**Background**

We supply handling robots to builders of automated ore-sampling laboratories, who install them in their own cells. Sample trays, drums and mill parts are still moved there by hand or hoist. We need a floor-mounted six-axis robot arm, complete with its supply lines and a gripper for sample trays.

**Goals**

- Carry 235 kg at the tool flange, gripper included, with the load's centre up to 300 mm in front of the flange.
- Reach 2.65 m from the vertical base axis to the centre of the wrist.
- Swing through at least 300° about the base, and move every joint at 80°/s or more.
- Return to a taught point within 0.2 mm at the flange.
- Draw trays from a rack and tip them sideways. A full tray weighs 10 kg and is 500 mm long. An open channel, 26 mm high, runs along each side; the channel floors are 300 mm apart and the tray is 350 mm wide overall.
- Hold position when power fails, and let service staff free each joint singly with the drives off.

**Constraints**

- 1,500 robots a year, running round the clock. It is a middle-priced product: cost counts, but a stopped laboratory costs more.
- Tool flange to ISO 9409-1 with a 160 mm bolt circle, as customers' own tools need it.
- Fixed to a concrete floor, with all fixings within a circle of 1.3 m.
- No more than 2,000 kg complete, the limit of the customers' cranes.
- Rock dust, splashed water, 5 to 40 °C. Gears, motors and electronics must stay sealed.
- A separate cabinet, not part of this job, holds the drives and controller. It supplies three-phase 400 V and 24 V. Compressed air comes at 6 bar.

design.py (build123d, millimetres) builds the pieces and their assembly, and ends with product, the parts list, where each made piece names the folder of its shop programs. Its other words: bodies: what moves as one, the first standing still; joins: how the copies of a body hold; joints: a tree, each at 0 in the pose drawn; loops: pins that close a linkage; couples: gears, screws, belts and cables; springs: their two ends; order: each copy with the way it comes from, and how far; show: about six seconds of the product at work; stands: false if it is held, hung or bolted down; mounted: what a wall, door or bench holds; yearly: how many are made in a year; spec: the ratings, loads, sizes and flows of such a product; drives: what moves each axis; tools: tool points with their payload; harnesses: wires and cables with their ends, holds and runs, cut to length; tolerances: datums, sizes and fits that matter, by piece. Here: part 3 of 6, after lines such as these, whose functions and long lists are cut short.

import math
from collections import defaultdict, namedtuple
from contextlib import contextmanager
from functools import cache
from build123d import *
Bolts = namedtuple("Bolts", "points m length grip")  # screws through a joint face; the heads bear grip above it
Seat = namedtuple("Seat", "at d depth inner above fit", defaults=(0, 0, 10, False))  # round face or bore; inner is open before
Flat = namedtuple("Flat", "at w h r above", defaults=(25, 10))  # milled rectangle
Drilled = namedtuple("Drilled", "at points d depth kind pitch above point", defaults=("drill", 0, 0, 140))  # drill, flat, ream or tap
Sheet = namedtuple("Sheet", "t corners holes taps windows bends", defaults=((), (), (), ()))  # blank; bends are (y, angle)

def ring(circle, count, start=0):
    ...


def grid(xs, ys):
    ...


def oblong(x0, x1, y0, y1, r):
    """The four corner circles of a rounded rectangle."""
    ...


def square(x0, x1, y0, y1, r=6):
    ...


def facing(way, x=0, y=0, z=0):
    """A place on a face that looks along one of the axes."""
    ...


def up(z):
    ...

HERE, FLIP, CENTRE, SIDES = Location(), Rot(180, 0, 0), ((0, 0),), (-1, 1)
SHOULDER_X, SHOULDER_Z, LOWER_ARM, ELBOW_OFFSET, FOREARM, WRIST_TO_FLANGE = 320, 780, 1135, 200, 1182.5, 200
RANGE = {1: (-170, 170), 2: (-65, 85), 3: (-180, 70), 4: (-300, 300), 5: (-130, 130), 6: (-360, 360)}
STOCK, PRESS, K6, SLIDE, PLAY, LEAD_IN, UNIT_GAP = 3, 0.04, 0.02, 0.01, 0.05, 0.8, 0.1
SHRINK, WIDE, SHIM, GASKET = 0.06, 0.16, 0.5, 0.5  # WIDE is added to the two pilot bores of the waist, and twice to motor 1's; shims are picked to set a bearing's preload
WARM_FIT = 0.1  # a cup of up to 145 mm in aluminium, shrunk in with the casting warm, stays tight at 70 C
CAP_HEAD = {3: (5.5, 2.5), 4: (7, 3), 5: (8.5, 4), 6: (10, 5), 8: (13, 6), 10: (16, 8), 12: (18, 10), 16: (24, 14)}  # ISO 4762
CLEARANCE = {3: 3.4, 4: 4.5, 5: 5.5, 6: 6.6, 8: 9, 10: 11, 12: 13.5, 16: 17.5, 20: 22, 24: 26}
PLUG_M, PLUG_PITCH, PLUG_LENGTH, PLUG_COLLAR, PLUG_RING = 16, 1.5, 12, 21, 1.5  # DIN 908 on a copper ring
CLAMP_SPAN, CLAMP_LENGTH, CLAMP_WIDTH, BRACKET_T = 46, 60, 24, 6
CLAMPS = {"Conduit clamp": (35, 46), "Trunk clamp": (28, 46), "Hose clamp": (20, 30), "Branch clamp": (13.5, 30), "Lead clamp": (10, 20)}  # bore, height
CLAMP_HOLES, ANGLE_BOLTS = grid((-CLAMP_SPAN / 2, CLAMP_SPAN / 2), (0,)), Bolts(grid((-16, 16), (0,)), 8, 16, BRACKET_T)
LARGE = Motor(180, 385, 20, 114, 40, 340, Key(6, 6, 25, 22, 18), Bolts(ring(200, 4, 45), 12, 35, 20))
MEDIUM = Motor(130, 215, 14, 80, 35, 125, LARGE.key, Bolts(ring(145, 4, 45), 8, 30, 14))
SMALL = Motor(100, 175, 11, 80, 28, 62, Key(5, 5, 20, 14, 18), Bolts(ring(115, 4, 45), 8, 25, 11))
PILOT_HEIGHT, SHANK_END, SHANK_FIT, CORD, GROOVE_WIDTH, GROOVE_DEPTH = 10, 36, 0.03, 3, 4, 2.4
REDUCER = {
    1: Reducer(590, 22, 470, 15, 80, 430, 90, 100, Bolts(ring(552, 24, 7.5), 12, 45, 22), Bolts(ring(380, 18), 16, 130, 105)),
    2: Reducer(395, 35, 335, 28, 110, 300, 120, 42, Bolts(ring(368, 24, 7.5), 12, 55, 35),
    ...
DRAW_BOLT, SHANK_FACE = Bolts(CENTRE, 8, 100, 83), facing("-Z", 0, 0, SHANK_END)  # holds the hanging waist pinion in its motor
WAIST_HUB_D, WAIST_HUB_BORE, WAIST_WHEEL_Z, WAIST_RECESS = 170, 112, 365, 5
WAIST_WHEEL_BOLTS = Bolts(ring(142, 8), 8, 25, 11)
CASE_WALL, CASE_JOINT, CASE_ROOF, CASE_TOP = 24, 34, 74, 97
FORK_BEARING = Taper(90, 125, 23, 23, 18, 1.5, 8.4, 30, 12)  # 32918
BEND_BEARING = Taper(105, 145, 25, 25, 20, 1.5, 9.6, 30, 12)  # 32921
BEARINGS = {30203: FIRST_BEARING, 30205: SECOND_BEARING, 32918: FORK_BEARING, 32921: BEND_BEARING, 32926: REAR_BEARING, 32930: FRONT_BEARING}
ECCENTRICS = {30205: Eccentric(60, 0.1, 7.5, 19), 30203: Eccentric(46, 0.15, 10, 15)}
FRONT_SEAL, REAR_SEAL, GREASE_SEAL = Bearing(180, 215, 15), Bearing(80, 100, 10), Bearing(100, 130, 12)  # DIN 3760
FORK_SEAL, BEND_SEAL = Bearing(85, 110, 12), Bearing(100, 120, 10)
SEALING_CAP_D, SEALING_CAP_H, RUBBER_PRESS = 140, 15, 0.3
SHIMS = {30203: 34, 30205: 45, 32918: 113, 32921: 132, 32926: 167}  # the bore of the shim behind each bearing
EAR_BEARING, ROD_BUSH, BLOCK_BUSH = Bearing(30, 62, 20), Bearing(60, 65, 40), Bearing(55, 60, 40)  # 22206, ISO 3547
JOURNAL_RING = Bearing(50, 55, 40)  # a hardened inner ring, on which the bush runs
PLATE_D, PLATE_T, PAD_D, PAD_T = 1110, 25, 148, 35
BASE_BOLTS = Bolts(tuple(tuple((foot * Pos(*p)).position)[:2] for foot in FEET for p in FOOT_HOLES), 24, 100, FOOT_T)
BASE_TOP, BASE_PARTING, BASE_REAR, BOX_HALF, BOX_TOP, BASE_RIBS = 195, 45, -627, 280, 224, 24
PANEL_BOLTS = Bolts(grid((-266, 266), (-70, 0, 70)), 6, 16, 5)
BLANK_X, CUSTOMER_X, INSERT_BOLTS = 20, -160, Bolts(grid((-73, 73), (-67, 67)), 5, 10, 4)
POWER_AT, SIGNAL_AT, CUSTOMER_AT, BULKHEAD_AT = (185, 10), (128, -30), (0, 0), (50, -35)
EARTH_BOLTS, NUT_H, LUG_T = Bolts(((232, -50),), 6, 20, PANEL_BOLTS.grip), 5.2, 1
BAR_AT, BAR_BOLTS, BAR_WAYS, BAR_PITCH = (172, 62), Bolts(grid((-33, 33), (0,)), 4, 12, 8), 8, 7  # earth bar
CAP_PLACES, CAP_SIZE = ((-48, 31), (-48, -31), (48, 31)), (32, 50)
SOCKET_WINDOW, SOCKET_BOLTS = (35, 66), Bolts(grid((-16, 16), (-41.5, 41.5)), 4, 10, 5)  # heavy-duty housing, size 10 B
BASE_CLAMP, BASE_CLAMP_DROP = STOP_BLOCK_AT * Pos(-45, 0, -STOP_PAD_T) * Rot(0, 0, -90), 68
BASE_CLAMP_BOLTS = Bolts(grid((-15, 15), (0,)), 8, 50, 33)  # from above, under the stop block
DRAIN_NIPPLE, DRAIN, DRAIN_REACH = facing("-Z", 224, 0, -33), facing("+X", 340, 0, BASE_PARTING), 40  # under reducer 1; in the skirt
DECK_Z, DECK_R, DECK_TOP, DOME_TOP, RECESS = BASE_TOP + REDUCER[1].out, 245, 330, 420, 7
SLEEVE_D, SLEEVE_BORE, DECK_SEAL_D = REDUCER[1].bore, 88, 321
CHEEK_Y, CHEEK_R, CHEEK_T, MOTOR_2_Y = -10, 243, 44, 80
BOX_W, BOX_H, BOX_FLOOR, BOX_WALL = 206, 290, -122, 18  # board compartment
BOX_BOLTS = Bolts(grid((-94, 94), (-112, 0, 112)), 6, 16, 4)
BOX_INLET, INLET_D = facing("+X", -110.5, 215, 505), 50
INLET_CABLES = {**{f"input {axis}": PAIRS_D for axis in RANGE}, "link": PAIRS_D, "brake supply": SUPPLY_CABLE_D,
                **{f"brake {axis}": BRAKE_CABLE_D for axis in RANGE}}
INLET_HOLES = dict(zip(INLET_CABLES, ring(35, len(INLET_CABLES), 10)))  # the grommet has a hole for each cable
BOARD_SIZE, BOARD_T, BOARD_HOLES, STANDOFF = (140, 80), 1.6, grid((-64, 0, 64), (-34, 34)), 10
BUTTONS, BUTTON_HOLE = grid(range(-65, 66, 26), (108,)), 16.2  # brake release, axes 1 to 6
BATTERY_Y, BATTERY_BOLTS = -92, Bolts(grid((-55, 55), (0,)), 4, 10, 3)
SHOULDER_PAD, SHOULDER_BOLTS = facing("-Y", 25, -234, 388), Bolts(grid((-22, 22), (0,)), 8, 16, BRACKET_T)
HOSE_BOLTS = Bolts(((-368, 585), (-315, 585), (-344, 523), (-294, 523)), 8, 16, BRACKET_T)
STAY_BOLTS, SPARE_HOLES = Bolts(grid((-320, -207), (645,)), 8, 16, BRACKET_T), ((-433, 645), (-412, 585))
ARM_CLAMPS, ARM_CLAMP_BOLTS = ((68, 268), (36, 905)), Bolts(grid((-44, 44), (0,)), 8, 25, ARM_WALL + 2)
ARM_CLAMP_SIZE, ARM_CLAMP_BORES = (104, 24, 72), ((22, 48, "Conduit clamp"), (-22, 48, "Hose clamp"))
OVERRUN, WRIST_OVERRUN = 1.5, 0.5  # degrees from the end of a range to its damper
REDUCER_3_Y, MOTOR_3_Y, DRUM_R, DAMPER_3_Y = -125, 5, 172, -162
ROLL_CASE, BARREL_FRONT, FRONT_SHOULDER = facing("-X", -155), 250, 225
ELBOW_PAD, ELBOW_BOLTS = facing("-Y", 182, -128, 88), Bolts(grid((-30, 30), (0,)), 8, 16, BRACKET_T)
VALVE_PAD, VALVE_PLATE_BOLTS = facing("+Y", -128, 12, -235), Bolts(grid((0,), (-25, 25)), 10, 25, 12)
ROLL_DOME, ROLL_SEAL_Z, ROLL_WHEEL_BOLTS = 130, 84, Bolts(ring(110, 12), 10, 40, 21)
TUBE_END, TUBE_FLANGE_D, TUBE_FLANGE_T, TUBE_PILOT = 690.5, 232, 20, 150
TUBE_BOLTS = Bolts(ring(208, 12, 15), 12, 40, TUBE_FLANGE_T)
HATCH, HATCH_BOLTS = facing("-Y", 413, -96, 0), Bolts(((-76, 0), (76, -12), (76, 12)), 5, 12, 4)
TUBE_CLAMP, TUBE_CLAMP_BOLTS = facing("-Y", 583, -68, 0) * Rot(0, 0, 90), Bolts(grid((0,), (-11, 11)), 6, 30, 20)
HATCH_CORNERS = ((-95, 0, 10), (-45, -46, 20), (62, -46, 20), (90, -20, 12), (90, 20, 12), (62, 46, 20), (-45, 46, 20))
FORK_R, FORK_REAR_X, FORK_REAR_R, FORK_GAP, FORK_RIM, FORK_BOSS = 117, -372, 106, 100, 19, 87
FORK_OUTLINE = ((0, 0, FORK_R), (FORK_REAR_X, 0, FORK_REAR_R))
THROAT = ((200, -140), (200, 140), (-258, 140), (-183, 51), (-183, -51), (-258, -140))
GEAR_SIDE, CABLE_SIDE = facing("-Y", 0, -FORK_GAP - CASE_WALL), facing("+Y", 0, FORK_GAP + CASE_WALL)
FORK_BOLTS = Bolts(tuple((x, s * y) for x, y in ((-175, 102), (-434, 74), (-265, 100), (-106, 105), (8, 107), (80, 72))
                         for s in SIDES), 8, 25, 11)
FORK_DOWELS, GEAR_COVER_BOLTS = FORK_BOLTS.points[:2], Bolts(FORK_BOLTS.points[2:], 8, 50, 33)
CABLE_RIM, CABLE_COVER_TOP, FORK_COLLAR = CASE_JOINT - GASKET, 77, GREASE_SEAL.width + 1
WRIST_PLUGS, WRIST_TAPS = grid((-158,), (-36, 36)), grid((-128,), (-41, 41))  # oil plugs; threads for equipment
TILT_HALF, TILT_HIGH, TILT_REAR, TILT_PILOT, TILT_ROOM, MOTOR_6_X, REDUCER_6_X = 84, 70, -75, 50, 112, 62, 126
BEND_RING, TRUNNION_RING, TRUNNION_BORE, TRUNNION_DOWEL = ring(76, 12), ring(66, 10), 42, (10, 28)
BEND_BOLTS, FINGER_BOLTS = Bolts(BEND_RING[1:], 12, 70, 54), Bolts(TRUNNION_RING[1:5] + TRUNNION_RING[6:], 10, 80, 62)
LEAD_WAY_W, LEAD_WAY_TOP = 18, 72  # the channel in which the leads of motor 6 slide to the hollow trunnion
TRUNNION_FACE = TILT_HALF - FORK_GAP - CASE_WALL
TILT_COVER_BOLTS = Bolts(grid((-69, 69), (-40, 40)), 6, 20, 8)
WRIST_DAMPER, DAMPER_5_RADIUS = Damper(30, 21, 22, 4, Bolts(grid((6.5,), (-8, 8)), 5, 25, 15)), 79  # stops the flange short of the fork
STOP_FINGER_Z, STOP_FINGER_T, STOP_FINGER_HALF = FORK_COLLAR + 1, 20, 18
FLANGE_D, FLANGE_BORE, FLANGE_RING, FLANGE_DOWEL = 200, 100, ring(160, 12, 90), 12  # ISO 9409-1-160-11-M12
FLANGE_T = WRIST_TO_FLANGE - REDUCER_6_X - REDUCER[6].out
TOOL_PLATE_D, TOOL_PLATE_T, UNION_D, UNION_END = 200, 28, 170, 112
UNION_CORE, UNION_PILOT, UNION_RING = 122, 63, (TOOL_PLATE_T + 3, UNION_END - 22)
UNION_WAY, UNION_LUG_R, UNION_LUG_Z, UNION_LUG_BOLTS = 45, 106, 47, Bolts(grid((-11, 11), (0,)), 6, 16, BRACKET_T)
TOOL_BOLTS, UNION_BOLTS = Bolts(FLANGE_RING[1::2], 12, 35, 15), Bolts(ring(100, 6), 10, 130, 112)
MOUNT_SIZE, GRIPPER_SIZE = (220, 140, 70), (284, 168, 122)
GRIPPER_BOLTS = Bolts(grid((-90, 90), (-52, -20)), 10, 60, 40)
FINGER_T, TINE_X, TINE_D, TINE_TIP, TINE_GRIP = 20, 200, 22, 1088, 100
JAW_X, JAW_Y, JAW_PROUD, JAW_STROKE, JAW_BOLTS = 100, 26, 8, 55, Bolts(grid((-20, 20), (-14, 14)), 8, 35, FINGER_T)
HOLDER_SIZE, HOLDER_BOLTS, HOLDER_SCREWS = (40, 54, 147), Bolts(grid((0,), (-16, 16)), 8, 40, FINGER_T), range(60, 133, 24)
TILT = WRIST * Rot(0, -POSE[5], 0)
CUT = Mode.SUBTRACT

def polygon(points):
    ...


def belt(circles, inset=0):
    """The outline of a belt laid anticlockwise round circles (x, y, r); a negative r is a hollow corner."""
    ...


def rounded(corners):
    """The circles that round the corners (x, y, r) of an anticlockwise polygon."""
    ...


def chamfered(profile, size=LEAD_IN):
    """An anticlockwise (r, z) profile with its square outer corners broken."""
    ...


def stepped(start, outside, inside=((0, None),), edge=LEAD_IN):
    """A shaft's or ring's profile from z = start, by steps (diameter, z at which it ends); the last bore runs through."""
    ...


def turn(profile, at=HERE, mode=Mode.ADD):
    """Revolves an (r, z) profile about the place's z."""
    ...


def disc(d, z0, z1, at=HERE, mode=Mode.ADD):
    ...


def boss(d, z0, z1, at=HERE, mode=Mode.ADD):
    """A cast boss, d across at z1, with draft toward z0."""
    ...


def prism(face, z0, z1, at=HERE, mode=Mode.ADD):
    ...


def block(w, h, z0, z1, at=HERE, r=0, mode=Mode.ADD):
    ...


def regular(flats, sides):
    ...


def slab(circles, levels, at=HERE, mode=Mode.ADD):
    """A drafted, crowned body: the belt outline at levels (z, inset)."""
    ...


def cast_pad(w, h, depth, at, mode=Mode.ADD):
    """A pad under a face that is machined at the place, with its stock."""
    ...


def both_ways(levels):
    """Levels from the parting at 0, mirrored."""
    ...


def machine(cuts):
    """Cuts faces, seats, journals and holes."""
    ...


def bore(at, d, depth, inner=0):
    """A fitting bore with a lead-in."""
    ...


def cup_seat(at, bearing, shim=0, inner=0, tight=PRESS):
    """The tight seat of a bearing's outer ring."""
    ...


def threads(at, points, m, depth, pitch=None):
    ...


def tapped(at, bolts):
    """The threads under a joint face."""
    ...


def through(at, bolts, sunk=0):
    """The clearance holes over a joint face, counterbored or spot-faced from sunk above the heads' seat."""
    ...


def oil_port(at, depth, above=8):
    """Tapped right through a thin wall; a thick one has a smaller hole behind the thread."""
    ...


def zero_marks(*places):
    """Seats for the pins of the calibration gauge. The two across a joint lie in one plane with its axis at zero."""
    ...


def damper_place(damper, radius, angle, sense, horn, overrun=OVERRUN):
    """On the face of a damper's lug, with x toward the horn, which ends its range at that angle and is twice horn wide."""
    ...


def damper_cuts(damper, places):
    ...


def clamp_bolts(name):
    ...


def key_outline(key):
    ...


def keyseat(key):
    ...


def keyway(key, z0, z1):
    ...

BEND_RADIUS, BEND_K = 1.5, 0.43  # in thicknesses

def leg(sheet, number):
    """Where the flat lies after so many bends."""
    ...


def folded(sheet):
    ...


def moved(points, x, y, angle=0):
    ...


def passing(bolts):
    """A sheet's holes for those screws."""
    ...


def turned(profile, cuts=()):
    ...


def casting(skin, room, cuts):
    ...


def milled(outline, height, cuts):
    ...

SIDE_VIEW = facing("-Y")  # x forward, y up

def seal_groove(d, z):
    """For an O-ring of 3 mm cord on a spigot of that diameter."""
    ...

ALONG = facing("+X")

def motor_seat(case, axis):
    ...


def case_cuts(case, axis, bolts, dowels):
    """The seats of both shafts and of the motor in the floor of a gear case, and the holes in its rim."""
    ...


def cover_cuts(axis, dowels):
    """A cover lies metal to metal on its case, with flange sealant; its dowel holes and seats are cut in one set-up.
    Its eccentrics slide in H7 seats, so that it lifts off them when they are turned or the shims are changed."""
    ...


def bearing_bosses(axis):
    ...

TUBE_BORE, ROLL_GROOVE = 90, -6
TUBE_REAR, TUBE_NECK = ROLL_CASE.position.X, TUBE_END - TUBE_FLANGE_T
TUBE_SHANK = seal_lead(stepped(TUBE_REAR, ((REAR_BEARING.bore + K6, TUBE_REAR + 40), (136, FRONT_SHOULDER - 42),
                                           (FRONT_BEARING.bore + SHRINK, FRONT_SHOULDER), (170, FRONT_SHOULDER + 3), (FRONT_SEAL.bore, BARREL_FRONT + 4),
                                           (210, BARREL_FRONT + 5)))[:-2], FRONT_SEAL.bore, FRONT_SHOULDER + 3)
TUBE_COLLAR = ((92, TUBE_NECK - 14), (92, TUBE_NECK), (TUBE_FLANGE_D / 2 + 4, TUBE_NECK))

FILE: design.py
@cache
def tube_skin():
    with BuildPart() as skin:
        turn([(0, TUBE_REAR - STOCK), (71, TUBE_REAR - STOCK), (71, 170), (78, 180), (78, 216), (93, 222), (93, 244), (101, 251), (101, 262),
              (96, 285), (94, 520), (90, 545), (89, TUBE_NECK - 16), (96, TUBE_NECK - STOCK - 1), (TUBE_FLANGE_D / 2, TUBE_NECK - 2),
              (TUBE_FLANGE_D / 2, TUBE_END + STOCK), (0, TUBE_END + STOCK)], ALONG)
        slab(rounded(HATCH_CORNERS), ((-24, -6), (STOCK, -1)), HATCH)
        slab(((572, 0, 17), (594, 0, 17)), ((80, -5), (95, 1)), SIDE_VIEW)
    return skin.part


@cache
def tube_room():
    with BuildPart() as room:
        turn([(0, TUBE_REAR - 40), (41, TUBE_REAR - 40), (41, -115), (52, -85), (52, 225), (80, 290), (79, 520), (71, 620),
              (71, TUBE_END + 40), (0, TUBE_END + 40)], ALONG)
        block(112, 56, -40, 20, HATCH * Pos(4, 0), 24)
        block(44, 50, 0, 20, TUBE_CLAMP, 8, CUT)
    return room.part


TUBE_MOUTH = facing("+X", TUBE_END)
TUBE_CUTS = [
    Seat(ROLL_CASE, 150, inner=80), bore(ROLL_CASE, TUBE_BORE, 14, 80), tapped(ROLL_CASE, ROLL_WHEEL_BOLTS),
    Seat(TUBE_MOUTH, TUBE_FLANGE_D + 8, inner=140), bore(TUBE_MOUTH, TUBE_PILOT, 8, 140),
    Drilled(TUBE_MOUTH, TUBE_BOLTS.points, CLEARANCE[TUBE_BOLTS.m], TUBE_FLANGE_T + 5),
    Flat(HATCH, 200, 110), threads(HATCH, HATCH_BOLTS.points, HATCH_BOLTS.m, 11), *through(TUBE_CLAMP, TUBE_CLAMP_BOLTS, 8),
]
TUBE_MARKS = zero_marks(facing("-Y", 266, -100.5))


def make_forearm_tube():
    skin, room = tube_skin(), tube_room()
    with BuildPart() as tube:
        add(skin)
        add(room, mode=CUT)
        for path in (TUBE_SHANK, TUBE_COLLAR):
            turn([*path, (path[-1][0], path[0][1])], ALONG, CUT)
        machine(TUBE_CUTS + TUBE_MARKS)
    return tube.part


TUBE_COVER = Sheet(3, HATCH_CORNERS, (passing(HATCH_BOLTS),))
TUBE_GASKET = TUBE_COVER._replace(t=1, windows=((4, 0, 112, 56),))


def make_tube_gasket():
    return folded(TUBE_GASKET)


def make_tube_cover():
    return folded(TUBE_COVER)


# ---------------------------------------------------------------- wrist

WRIST_JOINT = facing("-X", TUBE_END - FOREARM)
WRIST_DAMPERS = [CABLE_SIDE * up(FORK_COLLAR) * damper_place(WRIST_DAMPER, DAMPER_5_RADIUS, end, s, STOP_FINGER_HALF, WRIST_OVERRUN)
                 for end, s in zip(RANGE[5], SIDES)]
FORK_SEATS = (GEAR_SIDE, BEND_BEARING, BEND_SEAL), (CABLE_SIDE, FORK_BEARING, FORK_SEAL)
FORK_CLAMP = CABLE_SIDE * Pos(-178, 0, CABLE_RIM) * Rot(0, 0, 90)
CENTRING_PROFILE = stepped(-7.5, ((TUBE_PILOT - PLAY, 7.5),), ((TUBE_PILOT - 14, None),))


def make_centring_ring():
    """Pilots the wrist on the forearm."""
    return turned(CENTRING_PROFILE)


@cache
def fork_skin():
    joint, neck = FORK_GAP + CASE_WALL + CASE_JOINT, TUBE_FLANGE_D / 2
    with BuildPart() as skin:
        slab(FORK_OUTLINE, both_ways(((0, -3.5), (joint + STOCK, 0))), SIDE_VIEW)
        turn([(0, STOCK), (neck, STOCK), (neck, -45), (neck - 2, -90), (neck - 22, -170), (0, -170)], WRIST_JOINT)
    return skin.part


@cache
def fork_room():
    """The throat, the gear case, the cable way and the room of motor 5."""
    with BuildPart() as room:
        prism(polygon(THROAT), -FORK_GAP, FORK_GAP, SIDE_VIEW)
        for side in (GEAR_SIDE, CABLE_SIDE):
            boss(136, -CASE_WALL + 1, FORK_BOSS - FORK_GAP - CASE_WALL, side, CUT)
            slab(FORK_OUTLINE, ((0, FORK_RIM + 0.5), (CASE_JOINT + 20, FORK_RIM - 1)), side)
        boss(BEND_BEARING.od + 15, -CASE_WALL + 1, -BEND_BEARING.width - 7, GEAR_SIDE, CUT)
        boss(GREASE_SEAL.od + 16, -2, FORK_COLLAR + STOCK, CABLE_SIDE, CUT)
        slab(((-88, -34, 24), (-88, 34, 24)), ((-2, -1), (CASE_JOINT + STOCK, 0.5)), CABLE_SIDE, CUT)  # the abutment between the dampers
        cast_pad(70, 26, CABLE_RIM + 2, FORK_CLAMP, CUT)
        for side, _, seal in FORK_SEATS:
            disc(seal.od - 10, -50, 25, side)
        slab(((-225, -42, 30), (-225, 42, 30), (FORK_REAR_X, 0, 86)), ((STOCK, 0), (2 * FORK_GAP + CASE_WALL + 5, 0)),
             facing("+Y", 0, -FORK_GAP))
        disc(MEDIUM.pilot - 8, -30, 10, motor_seat(GEAR_SIDE, 5))
        disc(TUBE_PILOT - 10, -90, 30, WRIST_JOINT)
    return room.part


FORK_CUTS = [
    Flat(GEAR_SIDE * Pos(-180, 0, CASE_JOINT), 610, 250), Flat(CABLE_SIDE * Pos(-180, 0, CABLE_RIM), 610, 250),
    Seat(CABLE_SIDE * up(FORK_COLLAR), GREASE_SEAL.od + 18, inner=98, above=22), bore(CABLE_SIDE * up(FORK_COLLAR), GREASE_SEAL.od, FORK_COLLAR, 98),
    *[cut for side, bearing, seal in FORK_SEATS for cut in (
        cup_seat(side, bearing, SHIM, seal.od - 12, WARM_FIT), bore(side * up(-bearing.width - SHIM), seal.od, 15, seal.od - 12))],
    *case_cuts(GEAR_SIDE, 5, GEAR_COVER_BOLTS, FORK_DOWELS), *damper_cuts(WRIST_DAMPER, WRIST_DAMPERS),
    tapped(CABLE_SIDE * up(CABLE_RIM), FORK_BOLTS), tapped(FORK_CLAMP, clamp_bolts("Lead clamp")),
    Seat(WRIST_JOINT, TUBE_FLANGE_D + 8, inner=138), bore(WRIST_JOINT, TUBE_PILOT, 8, 138), tapped(WRIST_JOINT, TUBE_BOLTS),
]
FORK_MARKS = zero_marks(Pos(0, (FORK_BOSS + FORK_GAP) / 2, 68.5))


def make_wrist_fork():
    return casting(fork_skin(), fork_room(), FORK_CUTS + FORK_MARKS)


@cache
def side_cover_skin(top):
    """A rim, a sloping shoulder and a raised flat panel."""
    panel = ((-4, 0, 76), (-385, 0, 73))
    with BuildPart() as skin:
        loft([up(CASE_JOINT - STOCK) * belt(FORK_OUTLINE), up(top - 29) * belt(FORK_OUTLINE, 0.8),
              up(top - 21) * belt(FORK_OUTLINE, 6), up(top - 6) * belt(panel, -9), up(top - 5) * belt(panel, -3),
              up(top) * belt(panel)], ruled=True)
    return skin.part


@cache
def side_cover_room(top, gears=False):
    with BuildPart() as room:
        loft([up(CASE_JOINT - 10) * belt(FORK_OUTLINE, FORK_RIM - 1), up(top - 23) * belt(FORK_OUTLINE, FORK_RIM + 0.5),
              up(top - 9) * belt(((-8, 0, 68), (-380, 0, 66)))], ruled=True)
        bolts = GEAR_COVER_BOLTS if gears else FORK_BOLTS
        for point in bolts.points:  # the walls round the counterbores
            boss(23, top, CASE_JOINT + bolts.grip - 6, Pos(*point), CUT)
        if gears:
            bearing_bosses(5)
            for point in WRIST_PLUGS:
                boss(32, CASE_TOP, CASE_ROOF, Pos(*point), CUT)
            for point in WRIST_TAPS:
                boss(16, CASE_TOP, CASE_ROOF + 6, Pos(*point), CUT)
    return room.part


WRIST_PORTS = [Pos(*point, CASE_TOP - 5) for point in WRIST_PLUGS]
SIDE_COVER_FACE = Flat(Pos(-180, 0, CASE_JOINT) * FLIP, 610, 250)
CABLE_COVER_CUTS = [SIDE_COVER_FACE, *through(up(CASE_JOINT), FORK_BOLTS, 32)]
GEAR_COVER_CUTS = [SIDE_COVER_FACE, *through(up(CASE_JOINT), GEAR_COVER_BOLTS, 30), *cover_cuts(5, FORK_DOWELS),
                   Drilled(up(CASE_JOINT) * FLIP, FORK_DOWELS, 7, 50), *[cut for port in WRIST_PORTS for cut in oil_port(port, 22)],
                   threads(up(CASE_TOP), WRIST_TAPS, 5, 8)]


def make_wrist_gasket():
    with BuildPart() as gasket:
        with BuildSketch():
            add(belt(FORK_OUTLINE, 0.5))
            add(belt(FORK_OUTLINE, FORK_RIM), mode=CUT)
            with Locations(*FORK_BOLTS.points):
                Circle(CLEARANCE[FORK_BOLTS.m] / 2, mode=CUT)
        extrude(amount=GASKET)
    return gasket.part


def make_wrist_gear_cover():
    return casting(side_cover_skin(CASE_TOP), side_cover_room(CASE_TOP, True), GEAR_COVER_CUTS)


def make_wrist_cable_cover():
    return casting(side_cover_skin(CABLE_COVER_TOP), side_cover_room(CABLE_COVER_TOP), CABLE_COVER_CUTS)


TILT_SIDES = [side * up(TRUNNION_FACE) for side in (GEAR_SIDE, CABLE_SIDE)]
TILT_BACK, MOTOR_6, TILT_NOSE = facing("-X", TILT_REAR), facing("-X", MOTOR_6_X), facing("+X", REDUCER_6_X)
TILT_PORTS = [facing(way, 80, 0, s * 91) for way, s in zip(("-Z", "+Z"), SIDES)]


@cache
def tilt_skin():
    nose = REDUCER[6].flange_d / 2
    with BuildPart() as skin:
        slab(oblong(TILT_REAR - STOCK - 2, 80, -TILT_HIGH, TILT_HIGH, 10), both_ways(((0, 0), (TILT_HALF - 8, 2), (TILT_HALF - 4, 5))), SIDE_VIEW)
        turn([(0, 45), (66, 45), (84, 74), (nose, 92), (nose, REDUCER_6_X + STOCK), (0, REDUCER_6_X + STOCK)], ALONG)
        for side, seal in zip(TILT_SIDES, (BEND_SEAL, FORK_SEAL)):
            boss(seal.bore + 7, -8, STOCK, side)
        for port in TILT_PORTS:
            boss(30, -22, STOCK, port)
    return skin.part


@cache
def tilt_room():
    with BuildPart() as room:
        block(TILT_ROOM, TILT_ROOM, STOCK, MOTOR_6_X - TILT_REAR + 30, MOTOR_6, 22)
        block(LEAD_WAY_TOP, LEAD_WAY_W, MOTOR_6_X, MOTOR_6_X - TILT_REAR + 30, MOTOR_6 * Pos(LEAD_WAY_TOP / 2, 0), 6)
        turn([(0, 50), (36, 50), (36, 82), (46, 82), (72, 97), (72, REDUCER_6_X + 30), (0, REDUCER_6_X + 30)], ALONG)
    return room.part


TILT_CUTS = [
    Seat(TILT_NOSE, REDUCER[6].flange_d + 8, inner=142), bore(TILT_NOSE, REDUCER[6].body, REDUCER[6].rear + 2, 110),
    tapped(TILT_NOSE, REDUCER[6].case_bolts),
    Flat(TILT_BACK, 190, 170), tapped(TILT_BACK, TILT_COVER_BOLTS),
    Flat(MOTOR_6, SMALL.side + 4, SMALL.side + 4, 25, 5), bore(MOTOR_6, SMALL.pilot, 22, 70), tapped(MOTOR_6, SMALL.bolts),
    *[cut for side, depth, bolts, points in zip(TILT_SIDES, (6, 30), (BEND_BOLTS, FINGER_BOLTS), (BEND_RING, TRUNNION_RING)) for cut in (
        Seat(side, BEND_SEAL.bore + 14), bore(side, TILT_PILOT, depth), tapped(side, bolts), Drilled(side, points[:1], TRUNNION_DOWEL[0], 17, "ream"))],
    *[cut for port in TILT_PORTS for cut in oil_port(port, 54)],
]
TILT_MARKS = zero_marks(Pos(0, 68, 68.5), Pos(112, 0, REDUCER[6].flange_d / 2))


def make_tilt_housing():
    return casting(tilt_skin(), tilt_room(), TILT_CUTS + TILT_MARKS)


@cache
def tilt_cover_skin():
    """Closes the room of motor 6."""
    with BuildPart() as skin:
        slab(oblong(-78, 78, -64, 64, 14), ((-STOCK, 0), (TILT_COVER_BOLTS.grip + 2, 0.5)))
        slab(oblong(-61, 61, -61, 61, 28), ((0, 0), (42, 1.5), (48, 8)))
    return skin.part


@cache
def tilt_cover_room():
    with BuildPart() as room:
        slab(oblong(-56, 56, -56, 56, 23), ((-10, 0), (39, 2), (43, 6)))
    return room.part


TILT_COVER_CUTS = [Flat(FLIP, 180, 150), *through(HERE, TILT_COVER_BOLTS, 4)]
TILT_GASKET = Sheet(1, square(-78, 78, -64, 64, 14), (passing(TILT_COVER_BOLTS),), (), ((0, 0, TILT_ROOM, TILT_ROOM),))


def make_tilt_gasket():
    return folded(TILT_GASKET)


def make_tilt_cover():
    return casting(tilt_cover_skin(), tilt_cover_room(), TILT_COVER_CUTS)


FLANGE_PROFILE = stepped(-FLANGE_T - RECESS, ((FLANGE_D, 0),),
                         ((REDUCER[6].out_d, -FLANGE_T), (40, REDUCER[6].out_bolts.grip - FLANGE_T), (FLANGE_BORE, None)))
FLANGE_CUTS = [*through(up(-FLANGE_T), REDUCER[6].out_bolts), tapped(HERE, TOOL_BOLTS._replace(points=FLANGE_RING[1:])),
               Drilled(HERE, FLANGE_RING[:1], FLANGE_DOWEL, 17, "ream")]
FLANGE_MARKS = zero_marks(facing("+Y", 0, FLANGE_D / 2, -24))  # on the side of the dowel hole


def make_tool_flange():
    return turned(FLANGE_PROFILE, FLANGE_CUTS + FLANGE_MARKS)


# ---------------------------------------------------------------- tool

TOOL_PLATE_PROFILE = stepped(-6, ((FLANGE_BORE - PLAY, 0), (TOOL_PLATE_D, TOOL_PLATE_T), (UNION_PILOT - PLAY, TOOL_PLATE_T + 5)), ((40, None),))
TOOL_PLATE_CUTS = [*through(HERE, TOOL_BOLTS, TOOL_PLATE_T - TOOL_BOLTS.grip), tapped(up(TOOL_PLATE_T), UNION_BOLTS),
                   Drilled(up(TOOL_PLATE_T), FLANGE_RING[:1], FLANGE_DOWEL, TOOL_PLATE_T + 3, "ream")]
MOUNT_OUTLINE = oblong(-MOUNT_SIZE[0] / 2, MOUNT_SIZE[0] / 2, -MOUNT_SIZE[1] / 2, MOUNT_SIZE[1] / 2, 8)
MOUNT_SUNK = UNION_BOLTS._replace(grip=UNION_BOLTS.grip - UNION_END + TOOL_PLATE_T)
MOUNT_CUTS = [*through(HERE, MOUNT_SUNK, MOUNT_SIZE[2] - MOUNT_SUNK.grip), tapped(up(MOUNT_SIZE[2]), GRIPPER_BOLTS), bore(FLIP, UNION_PILOT, 5)]
FINGER_PLATE = Sheet(FINGER_T, tuple((x, y, 5) for x, y in ((-36, -30), (TINE_X - JAW_X + 20, -30), (TINE_X - JAW_X + 20, 30), (-36, 30))),
                     (passing(JAW_BOLTS), (moved(HOLDER_BOLTS.points, TINE_X - JAW_X, 0), 9)))
# The holder lies along x, from the finger plate at x = 0.
HOLDER_FOOT = facing("+X", 0, 0, HOLDER_SIZE[1] / 2)
HOLDER_OUTLINE = oblong(0, HOLDER_SIZE[2], -HOLDER_SIZE[0] / 2, HOLDER_SIZE[0] / 2, 3)
HOLDER_CUTS = [threads(FLIP, grid(HOLDER_SCREWS, (0,)), 8, 19), Drilled(HOLDER_FOOT * up(HOLDER_SIZE[2]), CENTRE, TINE_D, TINE_GRIP + 2, "ream"),
               tapped(HOLDER_FOOT * FLIP, HOLDER_BOLTS)]
HOLDER_Z = UNION_END + MOUNT_SIZE[2] + GRIPPER_SIZE[2] + JAW_PROUD + FINGER_T
TINE_Z = HOLDER_Z + HOLDER_SIZE[2] - TINE_GRIP
TINE_PROFILE = chamfered([(0, 0), ((TINE_D - PLAY) / 2, 0), ((TINE_D - PLAY) / 2, TINE_GRIP + 5), (TINE_D / 2, TINE_GRIP + 6),
                          (TINE_D / 2, TINE_TIP - TINE_Z - 14), (5, TINE_TIP - TINE_Z), (0, TINE_TIP - TINE_Z)])


def make_tool_plate():
    return turned(TOOL_PLATE_PROFILE, TOOL_PLATE_CUTS)


def make_gripper_mount():
    return milled(MOUNT_OUTLINE, MOUNT_SIZE[2], MOUNT_CUTS)


def make_finger_plate():
    return folded(FINGER_PLATE)


def make_rod_holder():
    return milled(HOLDER_OUTLINE, HOLDER_SIZE[1], HOLDER_CUTS)


def make_fork_rod():
    return turned(TINE_PROFILE)


# ---------------------------------------------------------------- panels and brackets

def shaped(*points, r=6):
    return tuple((x, y, r) for x, y in points)


# Where each bracket carries a clamp, in its flat: x, y and the turn of the screws' line
SHOULDER_CLAMP, TOP_CLAMP, STAY_CLAMP, ANGLE_CLAMP = (81, 175, -32), (-462, 975, 0), (-22, 738, 80), (0, 105, 90)
ELBOW_CLAMPS = ((14, 112, -55), (-18, 172, -55))
CONDUIT_CLAMP, CONDUIT_ANGLE_AT, VALVE_AT = (0, 95, 0), (-36, 146), (-95, 105)
VALVE_BOLTS, HOSE_ARM_BOLTS = Bolts(grid((-30, 30), (0,)), 5, 40, 34), Bolts(grid((0, 30), (0,)), 6, 12, BRACKET_T)
HOSE_ARM_AT, HOSE_ARM_LENGTH, HOSE_ARM_HOLES = (-135, 178, 198), 360, grid(range(75, 346, 45), (0,))
HOSE_ARM_TIES = {"outer tie": 232, "inner tie": 142}
AIR_UNIT_AT, AIR_UNIT_BOLTS = (0, 165), Bolts(grid((0,), (-40, 40)), 6, 60, 54)

CONNECTOR_PLATE = Sheet(PANEL_BOLTS.grip, square(-275, 275, -86, 86), (passing(PANEL_BOLTS), passing(EARTH_BOLTS), ((SIGNAL_AT,), 20.2)),
                        ((moved(INSERT_BOLTS.points, BLANK_X, 0) + moved(INSERT_BOLTS.points, CUSTOMER_X, 0), INSERT_BOLTS.m),
                         (moved(SOCKET_BOLTS.points, *POWER_AT), SOCKET_BOLTS.m), (moved(BAR_BOLTS.points, *BAR_AT), BAR_BOLTS.m)),
                        ((BLANK_X, 0, 136, 120), (CUSTOMER_X, 0, 140, 120), (*POWER_AT, *SOCKET_WINDOW)))
BLANK_COVER = Sheet(INSERT_BOLTS.grip, square(-82, 82, -77, 77, 12), (passing(INSERT_BOLTS),))
CUSTOMER_PLATE = Sheet(INSERT_BOLTS.grip, square(-86, 86, -77, 77), (passing(INSERT_BOLTS), ((BULKHEAD_AT,), 20.2)),
                       ((moved(SOCKET_BOLTS.points, *CUSTOMER_AT), SOCKET_BOLTS.m),),
                       ((*CUSTOMER_AT, *SOCKET_WINDOW), *[(*at, *CAP_SIZE) for at in CAP_PLACES]))

AIR_BRACKET = Sheet(BRACKET_T, square(-36, 36, -16, 225), (passing(SHOULDER_BOLTS),), ((moved(AIR_UNIT_BOLTS.points, *AIR_UNIT_AT), 6),), (), ((30, 90),))
BOARD_COVER = Sheet(3, square(-BOX_W / 2, BOX_W / 2, -BOX_H / 2, BOX_H / 2, 30), (passing(BOX_BOLTS), (BUTTONS, BUTTON_HOLE)))
BOARD_GASKET = BOARD_COVER._replace(t=1, holes=(passing(BOX_BOLTS),), windows=((0, 0, BOX_W - 2 * BOX_WALL, BOX_H - 2 * BOX_WALL),))
SHOULDER_BRACKET = Sheet(BRACKET_T, shaped((-36, -15), (36, -15), (36, 62), (86, 146), (104, 140), (118, 168), (60, 204), (44, 178), (54, 164),
                                           (-36, 62)), (passing(SHOULDER_BOLTS),), ((moved(CLAMP_HOLES, *SHOULDER_CLAMP), 6),), (), ((36, 45),))
HOSE_BRACKET = Sheet(BRACKET_T, shaped((-400, 507), (-280, 507), (-192, 603), (-192, 667), (-320, 667), (-364, 722), (-364, 752), (-428, 900),
                               (-428, 1000), (-496, 1000), (-496, 690)), (passing(HOSE_BOLTS), passing(STAY_BOLTS), (SPARE_HOLES, CLEARANCE[8])),
                     ((moved(CLAMP_HOLES, *TOP_CLAMP), 6),), (), ((737, -36), (935, -54)))
HOSE_STAY = Sheet(8, shaped((-335, 629), (-20, 629), (-6, 660), (-6, 775), (-38, 775), (-38, 680), (-56, 661), (-335, 661)), (),
                  ((STAY_BOLTS.points, STAY_BOLTS.m), (moved(CLAMP_HOLES, *STAY_CLAMP), 6)))
ELBOW_BRACKET = Sheet(BRACKET_T, square(-50, 50, -18, 210, 12), (passing(ELBOW_BOLTS),),
                      ((sum((moved(CLAMP_HOLES, *at) for at in ELBOW_CLAMPS), ()), 6),), (), ((60, -90),))
VALVE_PLATE = Sheet(VALVE_PLATE_BOLTS.grip, shaped((-18, -42), (18, -42), (18, 110), (30, 150), (-15, 210), (-70, 210), (-180, 178), (-180, 68), (-18, 68)),
                    (passing(VALVE_PLATE_BOLTS),),
                    tuple((moved(bolts.points, *at), bolts.m)
                          for bolts, at in ((ANGLE_BOLTS, CONDUIT_ANGLE_AT), (HOSE_ARM_BOLTS, HOSE_ARM_AT), (VALVE_BOLTS, VALVE_AT))))
HOSE_ARM = Sheet(HOSE_ARM_BOLTS.grip, square(-12, HOSE_ARM_LENGTH, -11, 11), (passing(HOSE_ARM_BOLTS), (HOSE_ARM_HOLES, CLEARANCE[8])))
CLAMP_ANGLE = Sheet(BRACKET_T, square(-28, 28, -14, 138), (passing(ANGLE_BOLTS),), ((moved(CLAMP_HOLES, *ANGLE_CLAMP), 6),), (), ((28, 90),))
CONDUIT_ANGLE = Sheet(BRACKET_T, square(-32, 32, -12, 110), (passing(ANGLE_BOLTS),), ((moved(CLAMP_HOLES, *CONDUIT_CLAMP), 6),), (), ((28, 104),))
# The union's bracket lies under three screws of reducer 6, passes over the flange to the union's lug, and rises to the conduit's clamp.
UNION_FOOT_BOLTS = Bolts(ring(173, 12, 60)[:3], 8, 35, REDUCER[6].flange + BRACKET_T)
UNION_HEEL = UNION_LUG_R + BRACKET_T * (math.pi / 4 * (BEND_RADIUS + BEND_K) - BEND_RADIUS)
UNION_CLAMP, UNION_SIDE = (0, 444, -35), ((52, 58, 3), (63, 74, 3), (42, 88, 20), (20, 94, 2), (20, 412, 2), (32, 420, 4), (32, 474, 8))
UNION_BRACKET = Sheet(BRACKET_T, (*UNION_SIDE, *[(-x, y, r) for x, y, r in UNION_SIDE[::-1]], (0, 99, 77.5)), (), ((moved(CLAMP_HOLES, *UNION_CLAMP), 6),),
                      (), ((UNION_HEEL, 90), (228, -68), (398, -22)))
UNION_FOOT = TILT * TILT_NOSE * Rot(0, 0, UNION_WAY - 90) * up(REDUCER[6].flange)
UNION = TILT * facing("+X", WRIST_TO_FLANGE) * Rot(0, 0, UNION_WAY - 90)
UNION_LUG = facing("+Y", 0, UNION_LUG_R, UNION_LUG_Z)
UNION_LUG_HOLES = moved(UNION_LUG_BOLTS.points, 0, ((UNION_FOOT * leg(UNION_BRACKET, 1)).inverse() * UNION * UNION_LUG).position.Y)
UNION_BRACKET = UNION_BRACKET._replace(holes=(passing(UNION_FOOT_BOLTS), (UNION_LUG_HOLES, CLEARANCE[UNION_LUG_BOLTS.m])))
STOP_FINGER_OUTLINE = ((0, 0, 51), (58, -STOP_FINGER_HALF - 12, -12), (88, 4 - STOP_FINGER_HALF, 4), (88, STOP_FINGER_HALF - 4, 4),
                       (58, STOP_FINGER_HALF + 12, -12))
STOP_FINGER_CUTS = [Seat(up(STOP_FINGER_T), TRUNNION_BORE, STOP_FINGER_T + 0.5, above=0.5),
                    *through(HERE, FINGER_BOLTS._replace(grip=TRUNNION_FACE + FINGER_BOLTS.grip - STOP_FINGER_Z), 12),
                    Drilled(up(STOP_FINGER_T), TRUNNION_RING[:1], TRUNNION_DOWEL[0], STOP_FINGER_T + 2, "ream")]


def make_connector_plate():
    return folded(CONNECTOR_PLATE)


def make_blank_cover():
    return folded(BLANK_COVER)


def make_customer_plate():
    return folded(CUSTOMER_PLATE)


def make_air_bracket():
    return folded(AIR_BRACKET)


def make_board_cover():
    return folded(BOARD_COVER)


def make_board_gasket():
    return folded(BOARD_GASKET)


def make_union_bracket():
    """Keeps the union's ring from turning, and carries the conduit clear of the wrist."""
    return folded(UNION_BRACKET)


def make_shoulder_bracket():
    return folded(SHOULDER_BRACKET)


def make_hose_bracket():
    return folded(HOSE_BRACKET)


def make_hose_stay():
    return folded(HOSE_STAY)


def make_elbow_bracket():
    return folded(ELBOW_BRACKET)


def make_valve_plate():
    return folded(VALVE_PLATE)


def make_hose_arm():
    return folded(HOSE_ARM)


def make_clamp_angle():
    return folded(CLAMP_ANGLE)


def make_conduit_angle():
    return folded(CONDUIT_ANGLE)


def make_stop_finger():
    return milled(STOP_FINGER_OUTLINE, STOP_FINGER_T, STOP_FINGER_CUTS)


def bare_board():
    with BuildPart() as board:
        with BuildSketch():
            Rectangle(*BOARD_SIZE)
            with Locations(*BOARD_HOLES):
                Circle(1.6, mode=CUT)
        extrude(amount=BOARD_T)
    return board.part


def make_measurement_board():
    """Reads the six resolvers and keeps their revolution counts."""
    return bare_board()


def make_brake_board():
    """Feeds the six brakes from the controller, or one by one from the release buttons."""
    return bare_board()


# ---------------------------------------------------------------- bought parts

def annulus(outside, inside, z0, z1):
    return turned(stepped(z0, ((outside, z1),), ((inside, None),), 0))


def make_cap_screw(m, length):
    head, socket = CAP_HEAD[m]
    with BuildPart() as screw:
        turn([(0, -length), (m / 2, -length), (m / 2, 0), (head / 2, 0), (head / 2, 0.9 * m), (0.44 * head, m), (0, m)])
        prism(regular(socket, 6), 0.45 * m, m, mode=CUT)
    return screw.part


def make_set_screw(m, length):
    with BuildPart() as screw:
        turn(stepped(-length, ((m, 0),)))
        prism(regular(m / 2, 6), -m / 2, 0, mode=CUT)
    return screw.part


def make_base_bolt():
    with BuildPart() as bolt:
        prism(regular(36, 6), 0, 15)
        disc(BASE_BOLTS.m, -BASE_BOLTS.length, 0)
    return bolt.part


def make_anchor():
    """A bonded anchor with its washer and nut; the 210 mm in the concrete are left off."""
    with BuildPart() as anchor:
        disc(24, -PLATE_T, 34)
        disc(44, 0, 4)
        prism(regular(36, 6), 4, 25)
    return anchor.part


def make_oil_plug():
    with BuildPart() as plug:
        turn(stepped(PLUG_RING - PLUG_LENGTH, ((PLUG_M, 0), (PLUG_COLLAR - 1, PLUG_RING), (PLUG_COLLAR, PLUG_RING + 3)), edge=0))
        prism(regular(8, 6), -3, 5, mode=CUT)
    return plug.part


def make_dowel(d, length):
    return turned(stepped(0, ((d + K6, length),), edge=min(LEAD_IN, d / 10)))


def make_flattened_pin(d, length, sunk):
    """Its shank is pressed in. Its diamond head slides on two lands a fifth of d wide, and so locates only across its x,
    the line to the round pin."""
    with BuildPart() as pin:
        turn(stepped(0, ((d + K6, sunk), (d - PLAY / 2, length)), edge=0))
        add(make_dowel(d, length), mode=Mode.INTERSECT)
        for angle in (0, 180):
            prism(polygon(((d, -d / 2), (d, d / 2), (d / 10, d / 2), (0.4 * d, 0), (d / 10, -d / 2))), sunk, length, Rot(0, 0, angle), CUT)
    return pin.part


def make_key(key):
    with BuildPart() as piece:
        prism(key_outline(key), 0, key.h)
        chamfer(piece.edges().filter_by(Plane.XY), 0.3)
    return piece.part


def make_o_ring(seat):
    """At its free size: the groove squeezes it by a fifth."""
    with BuildPart() as seal:
        Torus((seat - GROOVE_DEPTH) / 2, CORD / 2)
    return seal.part


def roller_cones(bearing):
    """Where a taper roller bearing's cones meet on its axis, how far the rollers lie from there, and their own taper."""
    distance = (bearing.bore + bearing.od) / 4 / math.sin(math.radians(bearing.lean))
    apex = bearing.width - 0.53 * bearing.cone - distance * math.cos(math.radians(bearing.lean))
    return apex, distance, math.atan(bearing.roller / 2 / distance)


def raceway(bearing, z, side):
    """The outer ring has its back at z = 0, the inner ring at z = width."""
    apex, _, taper = roller_cones(bearing)
    return (z - apex) * math.tan(math.radians(bearing.lean) + side * taper) + 0.04


def make_bearing_cup(bearing):
    with BuildPart() as cup:
        turn([(raceway(bearing, 0, 1), 0), (bearing.od / 2, 0), (bearing.od / 2, bearing.cup), (raceway(bearing, bearing.cup, 1), bearing.cup)])
        fillet(cup.edges().filter_by(GeomType.CIRCLE).group_by(Axis.Z)[0].sort_by(SortBy.RADIUS)[-1], bearing.corner)
    return cup.part


def make_bearing_cone(bearing):
    """The inner ring with its ribs, rollers and cage."""
    (apex, distance, taper), back, long = roller_cones(bearing), bearing.width, 0.68 * bearing.cone
    front, low, high = (back - share * bearing.cone for share in (1, 0.87, 0.19))
    r_low, r_high = raceway(bearing, low, -1), raceway(bearing, high, -1)
    lip, rib = r_low + 0.12 * bearing.roller, r_high + 0.35 * bearing.roller
    cage = [((bearing.bore + bearing.od) / 4 + share * bearing.roller + dz * math.tan(math.radians(bearing.lean)), (low + high) / 2 + dz)
            for share, s in ((0.08, -1), (0.2, -1), (0.2, 1), (0.08, 1)) for dz in [s * 0.41 * bearing.cone]]
    with BuildPart() as cone:
        turn([(bearing.bore / 2, front), (lip, front), (lip, low), (r_low, low), (r_high, high), (rib, high), (rib, back), (bearing.bore / 2, back)])
        fillet(cone.edges().filter_by(GeomType.CIRCLE).group_by(Axis.Z)[-1].sort_by(SortBy.RADIUS)[0], bearing.corner)
        with Locations(*[Rot(0, 0, 360 * k / bearing.count) * up(apex) * Rot(0, bearing.lean, 0) * up(distance) for k in range(bearing.count)]):
            Cone((distance - long / 2) * math.tan(taper), (distance + long / 2) * math.tan(taper), long)
        turn(cage)
    return cone.part


def make_ear_bearing(outer):
    half, r = EAR_BEARING.width / 2, 26 if outer else 26 - PLAY
    edge = (EAR_BEARING.od if outer else EAR_BEARING.bore) / 2
    return turned([(edge, -half), (r - 2, -half), (r, -3), (r, 3), (r - 2, half), (edge, half)])


def make_lip_seal(seal):
    """The air side is at z = 0."""
    r, rim, w = seal.bore / 2, (seal.od + RUBBER_PRESS) / 2, seal.width
    return turned([(r + 2, 0), (rim, 0), (rim, w), (rim - 2, w), (rim - 2, 2.5), (r + 4, 2.5), (r + 4, 0.9 * w), (r + 2, 0.9 * w),
                   (r, 0.75 * w), (r, 0.65 * w)])


def make_sealing_cap():
    """Keeps the oil of axis 5 from the screw holes of its wheel."""
    return turned(stepped(-SEALING_CAP_H, ((SEALING_CAP_D + RUBBER_PRESS, 0),), ((SEALING_CAP_D - 5, -2), (0, None)), 0))


def seat_d(number):
    return (BEARINGS | ECCENTRICS)[number].od


def make_shim(number):
    return turned(stepped(0, ((seat_d(number) - 0.3, SHIM),), ((SHIMS[number], None),), 0))


def make_bush(bush):
    return annulus(bush.od + K6, bush.bore, 0, bush.width)


def make_journal_ring():
    inside, outside, long = JOURNAL_RING.bore / 2, (JOURNAL_RING.od - PLAY) / 2, JOURNAL_RING.width
    return turned(chamfered([(inside + 1.2, 0), (outside, 0), (outside, long), (inside, long), (inside, 1.2)], 0.4))


def motor_room(motor):
    """Inside a servo motor: its diameter, and where stator, brake and resolver begin and end."""
    return motor.side - 14, [round(share * motor.length) for share in (0.14, 0.62, 0.66, 0.8, 0.88, 0.95)]


def motor_outlet(motor):
    """The face that carries a motor's sockets. The small motor has fixed leads, which leave it flush with its flange."""
    return facing("+X", motor.side / 2 + (0 if motor is SMALL else 4), 0, motor.socket_z)


def motor_sockets(motor):
    """The mouths of the power and the resolver socket, or the root of the leads."""
    return [motor_outlet(motor) * Pos(s * motor.side / 9, 0) for s in ((0,) if motor is SMALL else SIDES)]


def make_motor_case(motor):
    inside, (front, _, _, shield, resolver, _) = motor_room(motor)
    with BuildPart() as case:
        block(motor.side, motor.side, 0, motor.flange, r=motor.side / 5)
        prism(regular(motor.side - 2, 8), motor.flange, resolver)
        turn([(0, resolver), (motor.side / 2 - 2, resolver), (motor.side / 2 - 2, motor.length - 4), (motor.side / 2 - 6, motor.length),
              (0, motor.length)])
        turn(stepped(-PILOT_HEIGHT, ((motor.pilot - PLAY, 1),)))
        block(motor.side / 2.5, motor.side / 4, -6, 0, motor_outlet(motor), 4)
        turn(stepped(-PILOT_HEIGHT - 1, ((motor.shaft + UNIT_GAP, front - 4), (inside, shield), (motor.shaft + UNIT_GAP, resolver),
                                         (inside, motor.length - 4)), edge=0), mode=CUT)
        seal_groove(motor.pilot, -PILOT_HEIGHT / 2)
        machine(through(HERE, motor.bolts))
    return case.part


def make_motor_stator(motor):
    inside, levels = motor_room(motor)
    return annulus(inside, motor.side / 2 + 2, *levels[:2])


def make_motor_brake(motor):
    inside, levels = motor_room(motor)
    return annulus(inside - 10, motor.shaft + 1, *levels[2:4])


def make_motor_resolver(motor):
    return annulus(motor.shaft + 26, motor.shaft + 1, *motor_room(motor)[1][4:])


ROTOR_THREAD = tapped(SHANK_FACE * up(-2), DRAW_BOLT)


def make_motor_rotor(motor):
    _, (front, back, *_, end) = motor_room(motor)
    with BuildPart() as rotor:
        turn(stepped(0, ((motor.shaft, front - 3.8), (motor.side / 2, back), (motor.shaft, end)), edge=0))
        disc(motor.key.shaft, 0, SHANK_END + 2, mode=CUT)
        keyway(motor.key, 0, SHANK_END)
        machine([ROTOR_THREAD] * (motor is LARGE))
    return rotor.part


def reducer_core(reducer, gap):
    """The carrier with its discs and main bearings, as steps."""
    inner = reducer.out_d + 2 * gap
    return (inner, 2 - gap), (inner + 8, reducer.nose - 10 + gap), (inner, reducer.out)


def make_reducer_case(reducer):
    with BuildPart() as case:
        turn(stepped(-reducer.rear, ((reducer.body - PLAY, 0), (reducer.flange_d, reducer.flange), (reducer.body, reducer.nose))))
        turn(stepped(-reducer.rear - 1, reducer_core(reducer, UNIT_GAP), edge=0), mode=CUT)
        seal_groove(reducer.body, -7)
        machine(through(HERE, reducer.case_bolts))
        if reducer is REDUCER[1]:  # its oil drains through a nipple from the floor of its room
            disc(11, -20, 0, DRAIN_NIPPLE)
            disc(6, -40, 0, DRAIN_NIPPLE, CUT)
            disc(6, 0, 8, DRAIN_NIPPLE * facing("-X", 0, 0, -38.5), CUT)
    return case.part


WAIST_HUB_FOOT = 40


def make_reducer_output(reducer):
    with BuildPart() as output:
        turn(stepped(-reducer.rear, reducer_core(reducer, -PLAY / 2), ((reducer.bore, None),), 0))
        if reducer is REDUCER[1]:
            disc(WAIST_HUB_D + UNIT_GAP, WAIST_HUB_FOOT - UNIT_GAP, reducer.out, mode=CUT)
            disc(WAIST_HUB_D + 10 + UNIT_GAP, WAIST_HUB_FOOT - UNIT_GAP, WAIST_HUB_FOOT + 25 + UNIT_GAP, mode=CUT)
            turn(stepped(-reducer.rear, ((reducer.bore + 2, 0),), ((SLEEVE_BORE, None),), 0))
            machine(through(up(reducer.out) * FLIP, reducer.out_bolts))
        else:
            machine([tapped(up(reducer.out), reducer.out_bolts)])
            disc(reducer.bore + 2, reducer.out - 5, reducer.out)
    return output.part


def make_centre_gear():
    """The hollow input of reducer 1."""
    top = WAIST_WHEEL_Z + WAIST_RECESS - BASE_TOP
    return turned(stepped(WAIST_HUB_FOOT, ((WAIST_HUB_D + 10, WAIST_HUB_FOOT + 25), (WAIST_HUB_D - PLAY, top)), ((WAIST_HUB_BORE, None),), 0),
                  [tapped(up(top), WAIST_WHEEL_BOLTS)])


INPUT = {2: (LARGE, MOTOR_2_Y - CHEEK_Y), 3: (LARGE, MOTOR_3_Y - REDUCER_3_Y), 6: (SMALL, REDUCER_6_X - MOTOR_6_X)}


def make_input_gear(axis):
    (motor, distance), reducer = INPUT[axis], REDUCER[axis]
    tip = -distance - reducer.out + 10
    with BuildPart() as gear:
        turn(stepped(tip, ((reducer.bore - 1, tip + 25), (reducer.bore - 6, 0), (motor.key.shaft + SHANK_FIT, SHANK_END))))
        keyseat(motor.key)
    return gear.part


def make_damper(damper):
    """The pad, which is squeezed against its back; it narrows toward the horn, to leave room for its bulge."""
    taper = min(1.5, damper.pad / 8)
    with BuildPart() as pad:
        slab(oblong(-damper.w / 2, damper.w / 2, -damper.h / 2, damper.h / 2, 4), ((0, 0), (damper.pad, taper)), facing("+X", damper.back, 0, damper.h / 2))
    return pad.part


def make_damper_back(damper):
    """Lies against the cast lug, so that its screws take none of the blow."""
    with BuildPart() as back:
        block(damper.back, damper.w, 0, damper.h, Pos(damper.back / 2, 0))
        machine(through(HERE, damper.bolts, 8))
    return back.part


def make_clamp(name):
    (d, height), bolts = CLAMPS[name], clamp_bolts(name)
    with BuildPart() as clamp:
        block(CLAMP_LENGTH, CLAMP_WIDTH, 0, height, r=5)
        disc(d, -20, 20, facing("+Y", 0, 0, height / 2), CUT)
        machine(through(HERE, bolts, 10))
    return clamp.part


def make_post_clamp(size, bores, bolts):
    """A cable clamp that is screwed to a wall from outside."""
    with BuildPart() as clamp:
        block(*size[:2], -size[2], 0, r=5)
        for x, z, name in bores:
            disc(CLAMPS[name][0], -20, 20, facing("+Y", x, 0, -z), CUT)
        machine([tapped(HERE, bolts)])
    return clamp.part


def make_twin_clamp():
    return make_post_clamp(ARM_CLAMP_SIZE, ARM_CLAMP_BORES, ARM_CLAMP_BOLTS)


def make_forearm_clamp():
    return make_post_clamp((30, 36, 86), ((0, -TUBE_CLAMP.position.Y, "Branch clamp"),), TUBE_CLAMP_BOLTS)


def make_base_clamp():
    return make_post_clamp((CLAMP_LENGTH, CLAMP_WIDTH, BASE_CLAMP_DROP + 26), ((0, BASE_CLAMP_DROP, "Trunk clamp"),), BASE_CLAMP_BOLTS)


def make_drain_valve():
    with BuildPart() as valve:
        turn(stepped(-DRAIN_REACH, ((13, -24), (PLUG_M, 1), (19, 28)), ((6, 24), (0, None))))
        prism(regular(22, 6), 0, 8)
        disc(6, -1, 9, mode=CUT)
    return valve.part


def make_earth_bar():
    with BuildPart() as bar:
        block(BAR_PITCH * BAR_WAYS + 20, 9, 0, BAR_BOLTS.grip)
        ways = [(BAR_PITCH * (k - (BAR_WAYS - 1) / 2), 0) for k in range(BAR_WAYS)]
        machine([*through(HERE, BAR_BOLTS), Drilled(up(BAR_BOLTS.grip), ways, 4.4, 7, "flat")])
    return bar.part


# Brake release button
RELEASE_BARREL = 16  # barrel thread, major diameter
RELEASE_HEAD = 18  # head diameter
RELEASE_HEAD_H = 2  # head height
RELEASE_BUTTON = 12  # button diameter
RELEASE_RAISE = 0.3  # how far the button stands above the head
RELEASE_TRAVEL = 2.5  # button travel
RELEASE_THREAD_L = 15  # threaded length behind the panel's front
RELEASE_DEPTH = 26  # depth behind the panel's front, without the tabs
RELEASE_TABS = [[-4.0, 0], [0, 0], [4.0, 0]]  # tabs' places, x and y
RELEASE_TAB_L = 7  # tab length
RELEASE_NUT = 18  # nut across flats
RELEASE_PANEL = 2  # panel thickness for which the nut is drawn
RELEASE_RING = []  # diameter of the light ring, on lit sizes


def make_release_body():
    with BuildPart() as body:
        with Locations((0, 0, RELEASE_HEAD_H / 2)):
            Cylinder(RELEASE_HEAD / 2, RELEASE_HEAD_H)
        chamfer(body.edges().sort_by(Axis.Z)[-1], 0.8)
        with Locations((0, 0, -RELEASE_THREAD_L / 2)):
            Cylinder(RELEASE_BARREL / 2, RELEASE_THREAD_L)
        with Locations((0, 0, -RELEASE_DEPTH / 2)):
            Cylinder(RELEASE_BARREL / 2 - 1, RELEASE_DEPTH)  # plastic switch block
        with Locations(*[(x, y, -RELEASE_DEPTH - RELEASE_TAB_L / 2) for x, y in RELEASE_TABS]):
            Box(0.5, 2.2 if RELEASE_BARREL < 14 else 2.8, RELEASE_TAB_L)
        with Locations(*[Location((x, y, -RELEASE_DEPTH - RELEASE_TAB_L + 2), (0, 90, 0)) for x, y in RELEASE_TABS]):
            Cylinder(0.6, 1, mode=Mode.SUBTRACT)
        for ring in RELEASE_RING:  # light ring round the button
            with Locations((0, 0, RELEASE_HEAD_H)):
                Cylinder(ring / 2, 0.5, mode=Mode.SUBTRACT)
        with Locations((0, 0, RELEASE_HEAD_H - 2.6 - RELEASE_TRAVEL)):
            Cylinder(RELEASE_BUTTON / 2 + 0.1, 9, align=(Align.CENTER, Align.CENTER, Align.MIN), mode=Mode.SUBTRACT)
    return body.part


def make_release_button():
    with BuildPart() as button:
        with Locations((0, 0, RELEASE_HEAD_H - 2.5)):
            Cylinder(RELEASE_BUTTON / 2, 2.5 + RELEASE_RAISE, align=(Align.CENTER, Align.CENTER, Align.MIN))
        fillet(button.edges().sort_by(Axis.Z)[-1], 0.25)
    return button.part


def make_release_nut():
    with BuildPart() as nut:
        with BuildSketch(Plane.XY.offset(-RELEASE_PANEL)):
            RegularPolygon(RELEASE_NUT / 2, 6, major_radius=False)
            Circle(RELEASE_BARREL / 2 + 0.04, mode=Mode.SUBTRACT)
        extrude(amount=-3)
    return nut.part


def make_box_grommet():
    """Each cable is laid into its hole through a slit, which the frame's bore squeezes shut; the slits aren't drawn."""
    return turned(stepped(-20, ((INLET_D + 3, 0), (INLET_D + 10, 4)), edge=0),
                  [Drilled(up(4), (INLET_HOLES[name],), d - RUBBER_PRESS, 25) for name, d in INLET_CABLES.items()])


def make_standoff():
    with BuildPart() as standoff:
        prism(regular(5.5, 6), 0, STANDOFF)
        disc(3, -6, 0)
        disc(3, STANDOFF - 6, STANDOFF, mode=CUT)
    return standoff.part


def make_battery():
    with BuildPart() as pack:
        block(124, 34, 0, BATTERY_BOLTS.grip, r=4)
        block(96, 34, 0, 22, r=4)
        machine(through(HERE, BATTERY_BOLTS))
    return pack.part


SOCKET_HIGH, SOCKET_BACK, HOOD_HIGH, PEG_X, PEG_Z, PEG_D = 28, -12, 58, 24, 36, 6
CODING = {"Power": Pos(11, 24), "Customer": Pos(-11, 24)}  # each socket's pin lets in only its own hood


def make_socket_housing(kind):
    with BuildPart() as housing:
        block(43, 93, 0, SOCKET_BOLTS.grip, r=4)
        block(43, 73, 0, SOCKET_HIGH, r=4)
        block(SOCKET_WINDOW[0] - 1, SOCKET_WINDOW[1] - 1, SOCKET_BACK, 0, r=3)
        hook = PEG_Z + PEG_D / 2
        lever = ((-4, 8), (2, 8), (2, hook + 4), (0.5, hook + 4), (-0.4, hook), (0.5, hook), (0.5, 14), (-4, 14))
        for s in SIDES:  # the locking lever hooks over the hood's pegs
            prism(polygon([(s * (PEG_X + x), z) for x, z in lever][::s]), -9, 9, SIDE_VIEW)
        machine(through(HERE, SOCKET_BOLTS))
        block(35, 62, 10, SOCKET_HIGH, r=3, mode=CUT)
        disc(5, 9, SOCKET_HIGH - 2, CODING[kind])
    return housing.part


HOOD_GLAND = facing("-Y", 0, -58, SOCKET_HIGH + 32)


def make_hood(kind):
    with BuildPart() as hood:
        slab(oblong(-21.5, 21.5, -36.5, 36.5, 9), ((SOCKET_HIGH, 0), (SOCKET_HIGH + HOOD_HIGH - 6, 1), (SOCKET_HIGH + HOOD_HIGH, 6)))
        block(35, 62, 11, SOCKET_HIGH, r=3)
        prism(regular(30, 6), -26, 0, HOOD_GLAND)
        disc(PEG_D, -PEG_X, PEG_X, facing("+X", 0, 0, PEG_Z))
        disc(5.6, 10, SOCKET_HIGH, CODING[kind], CUT)
    return hood.part


BULKHEAD_REACH = 20
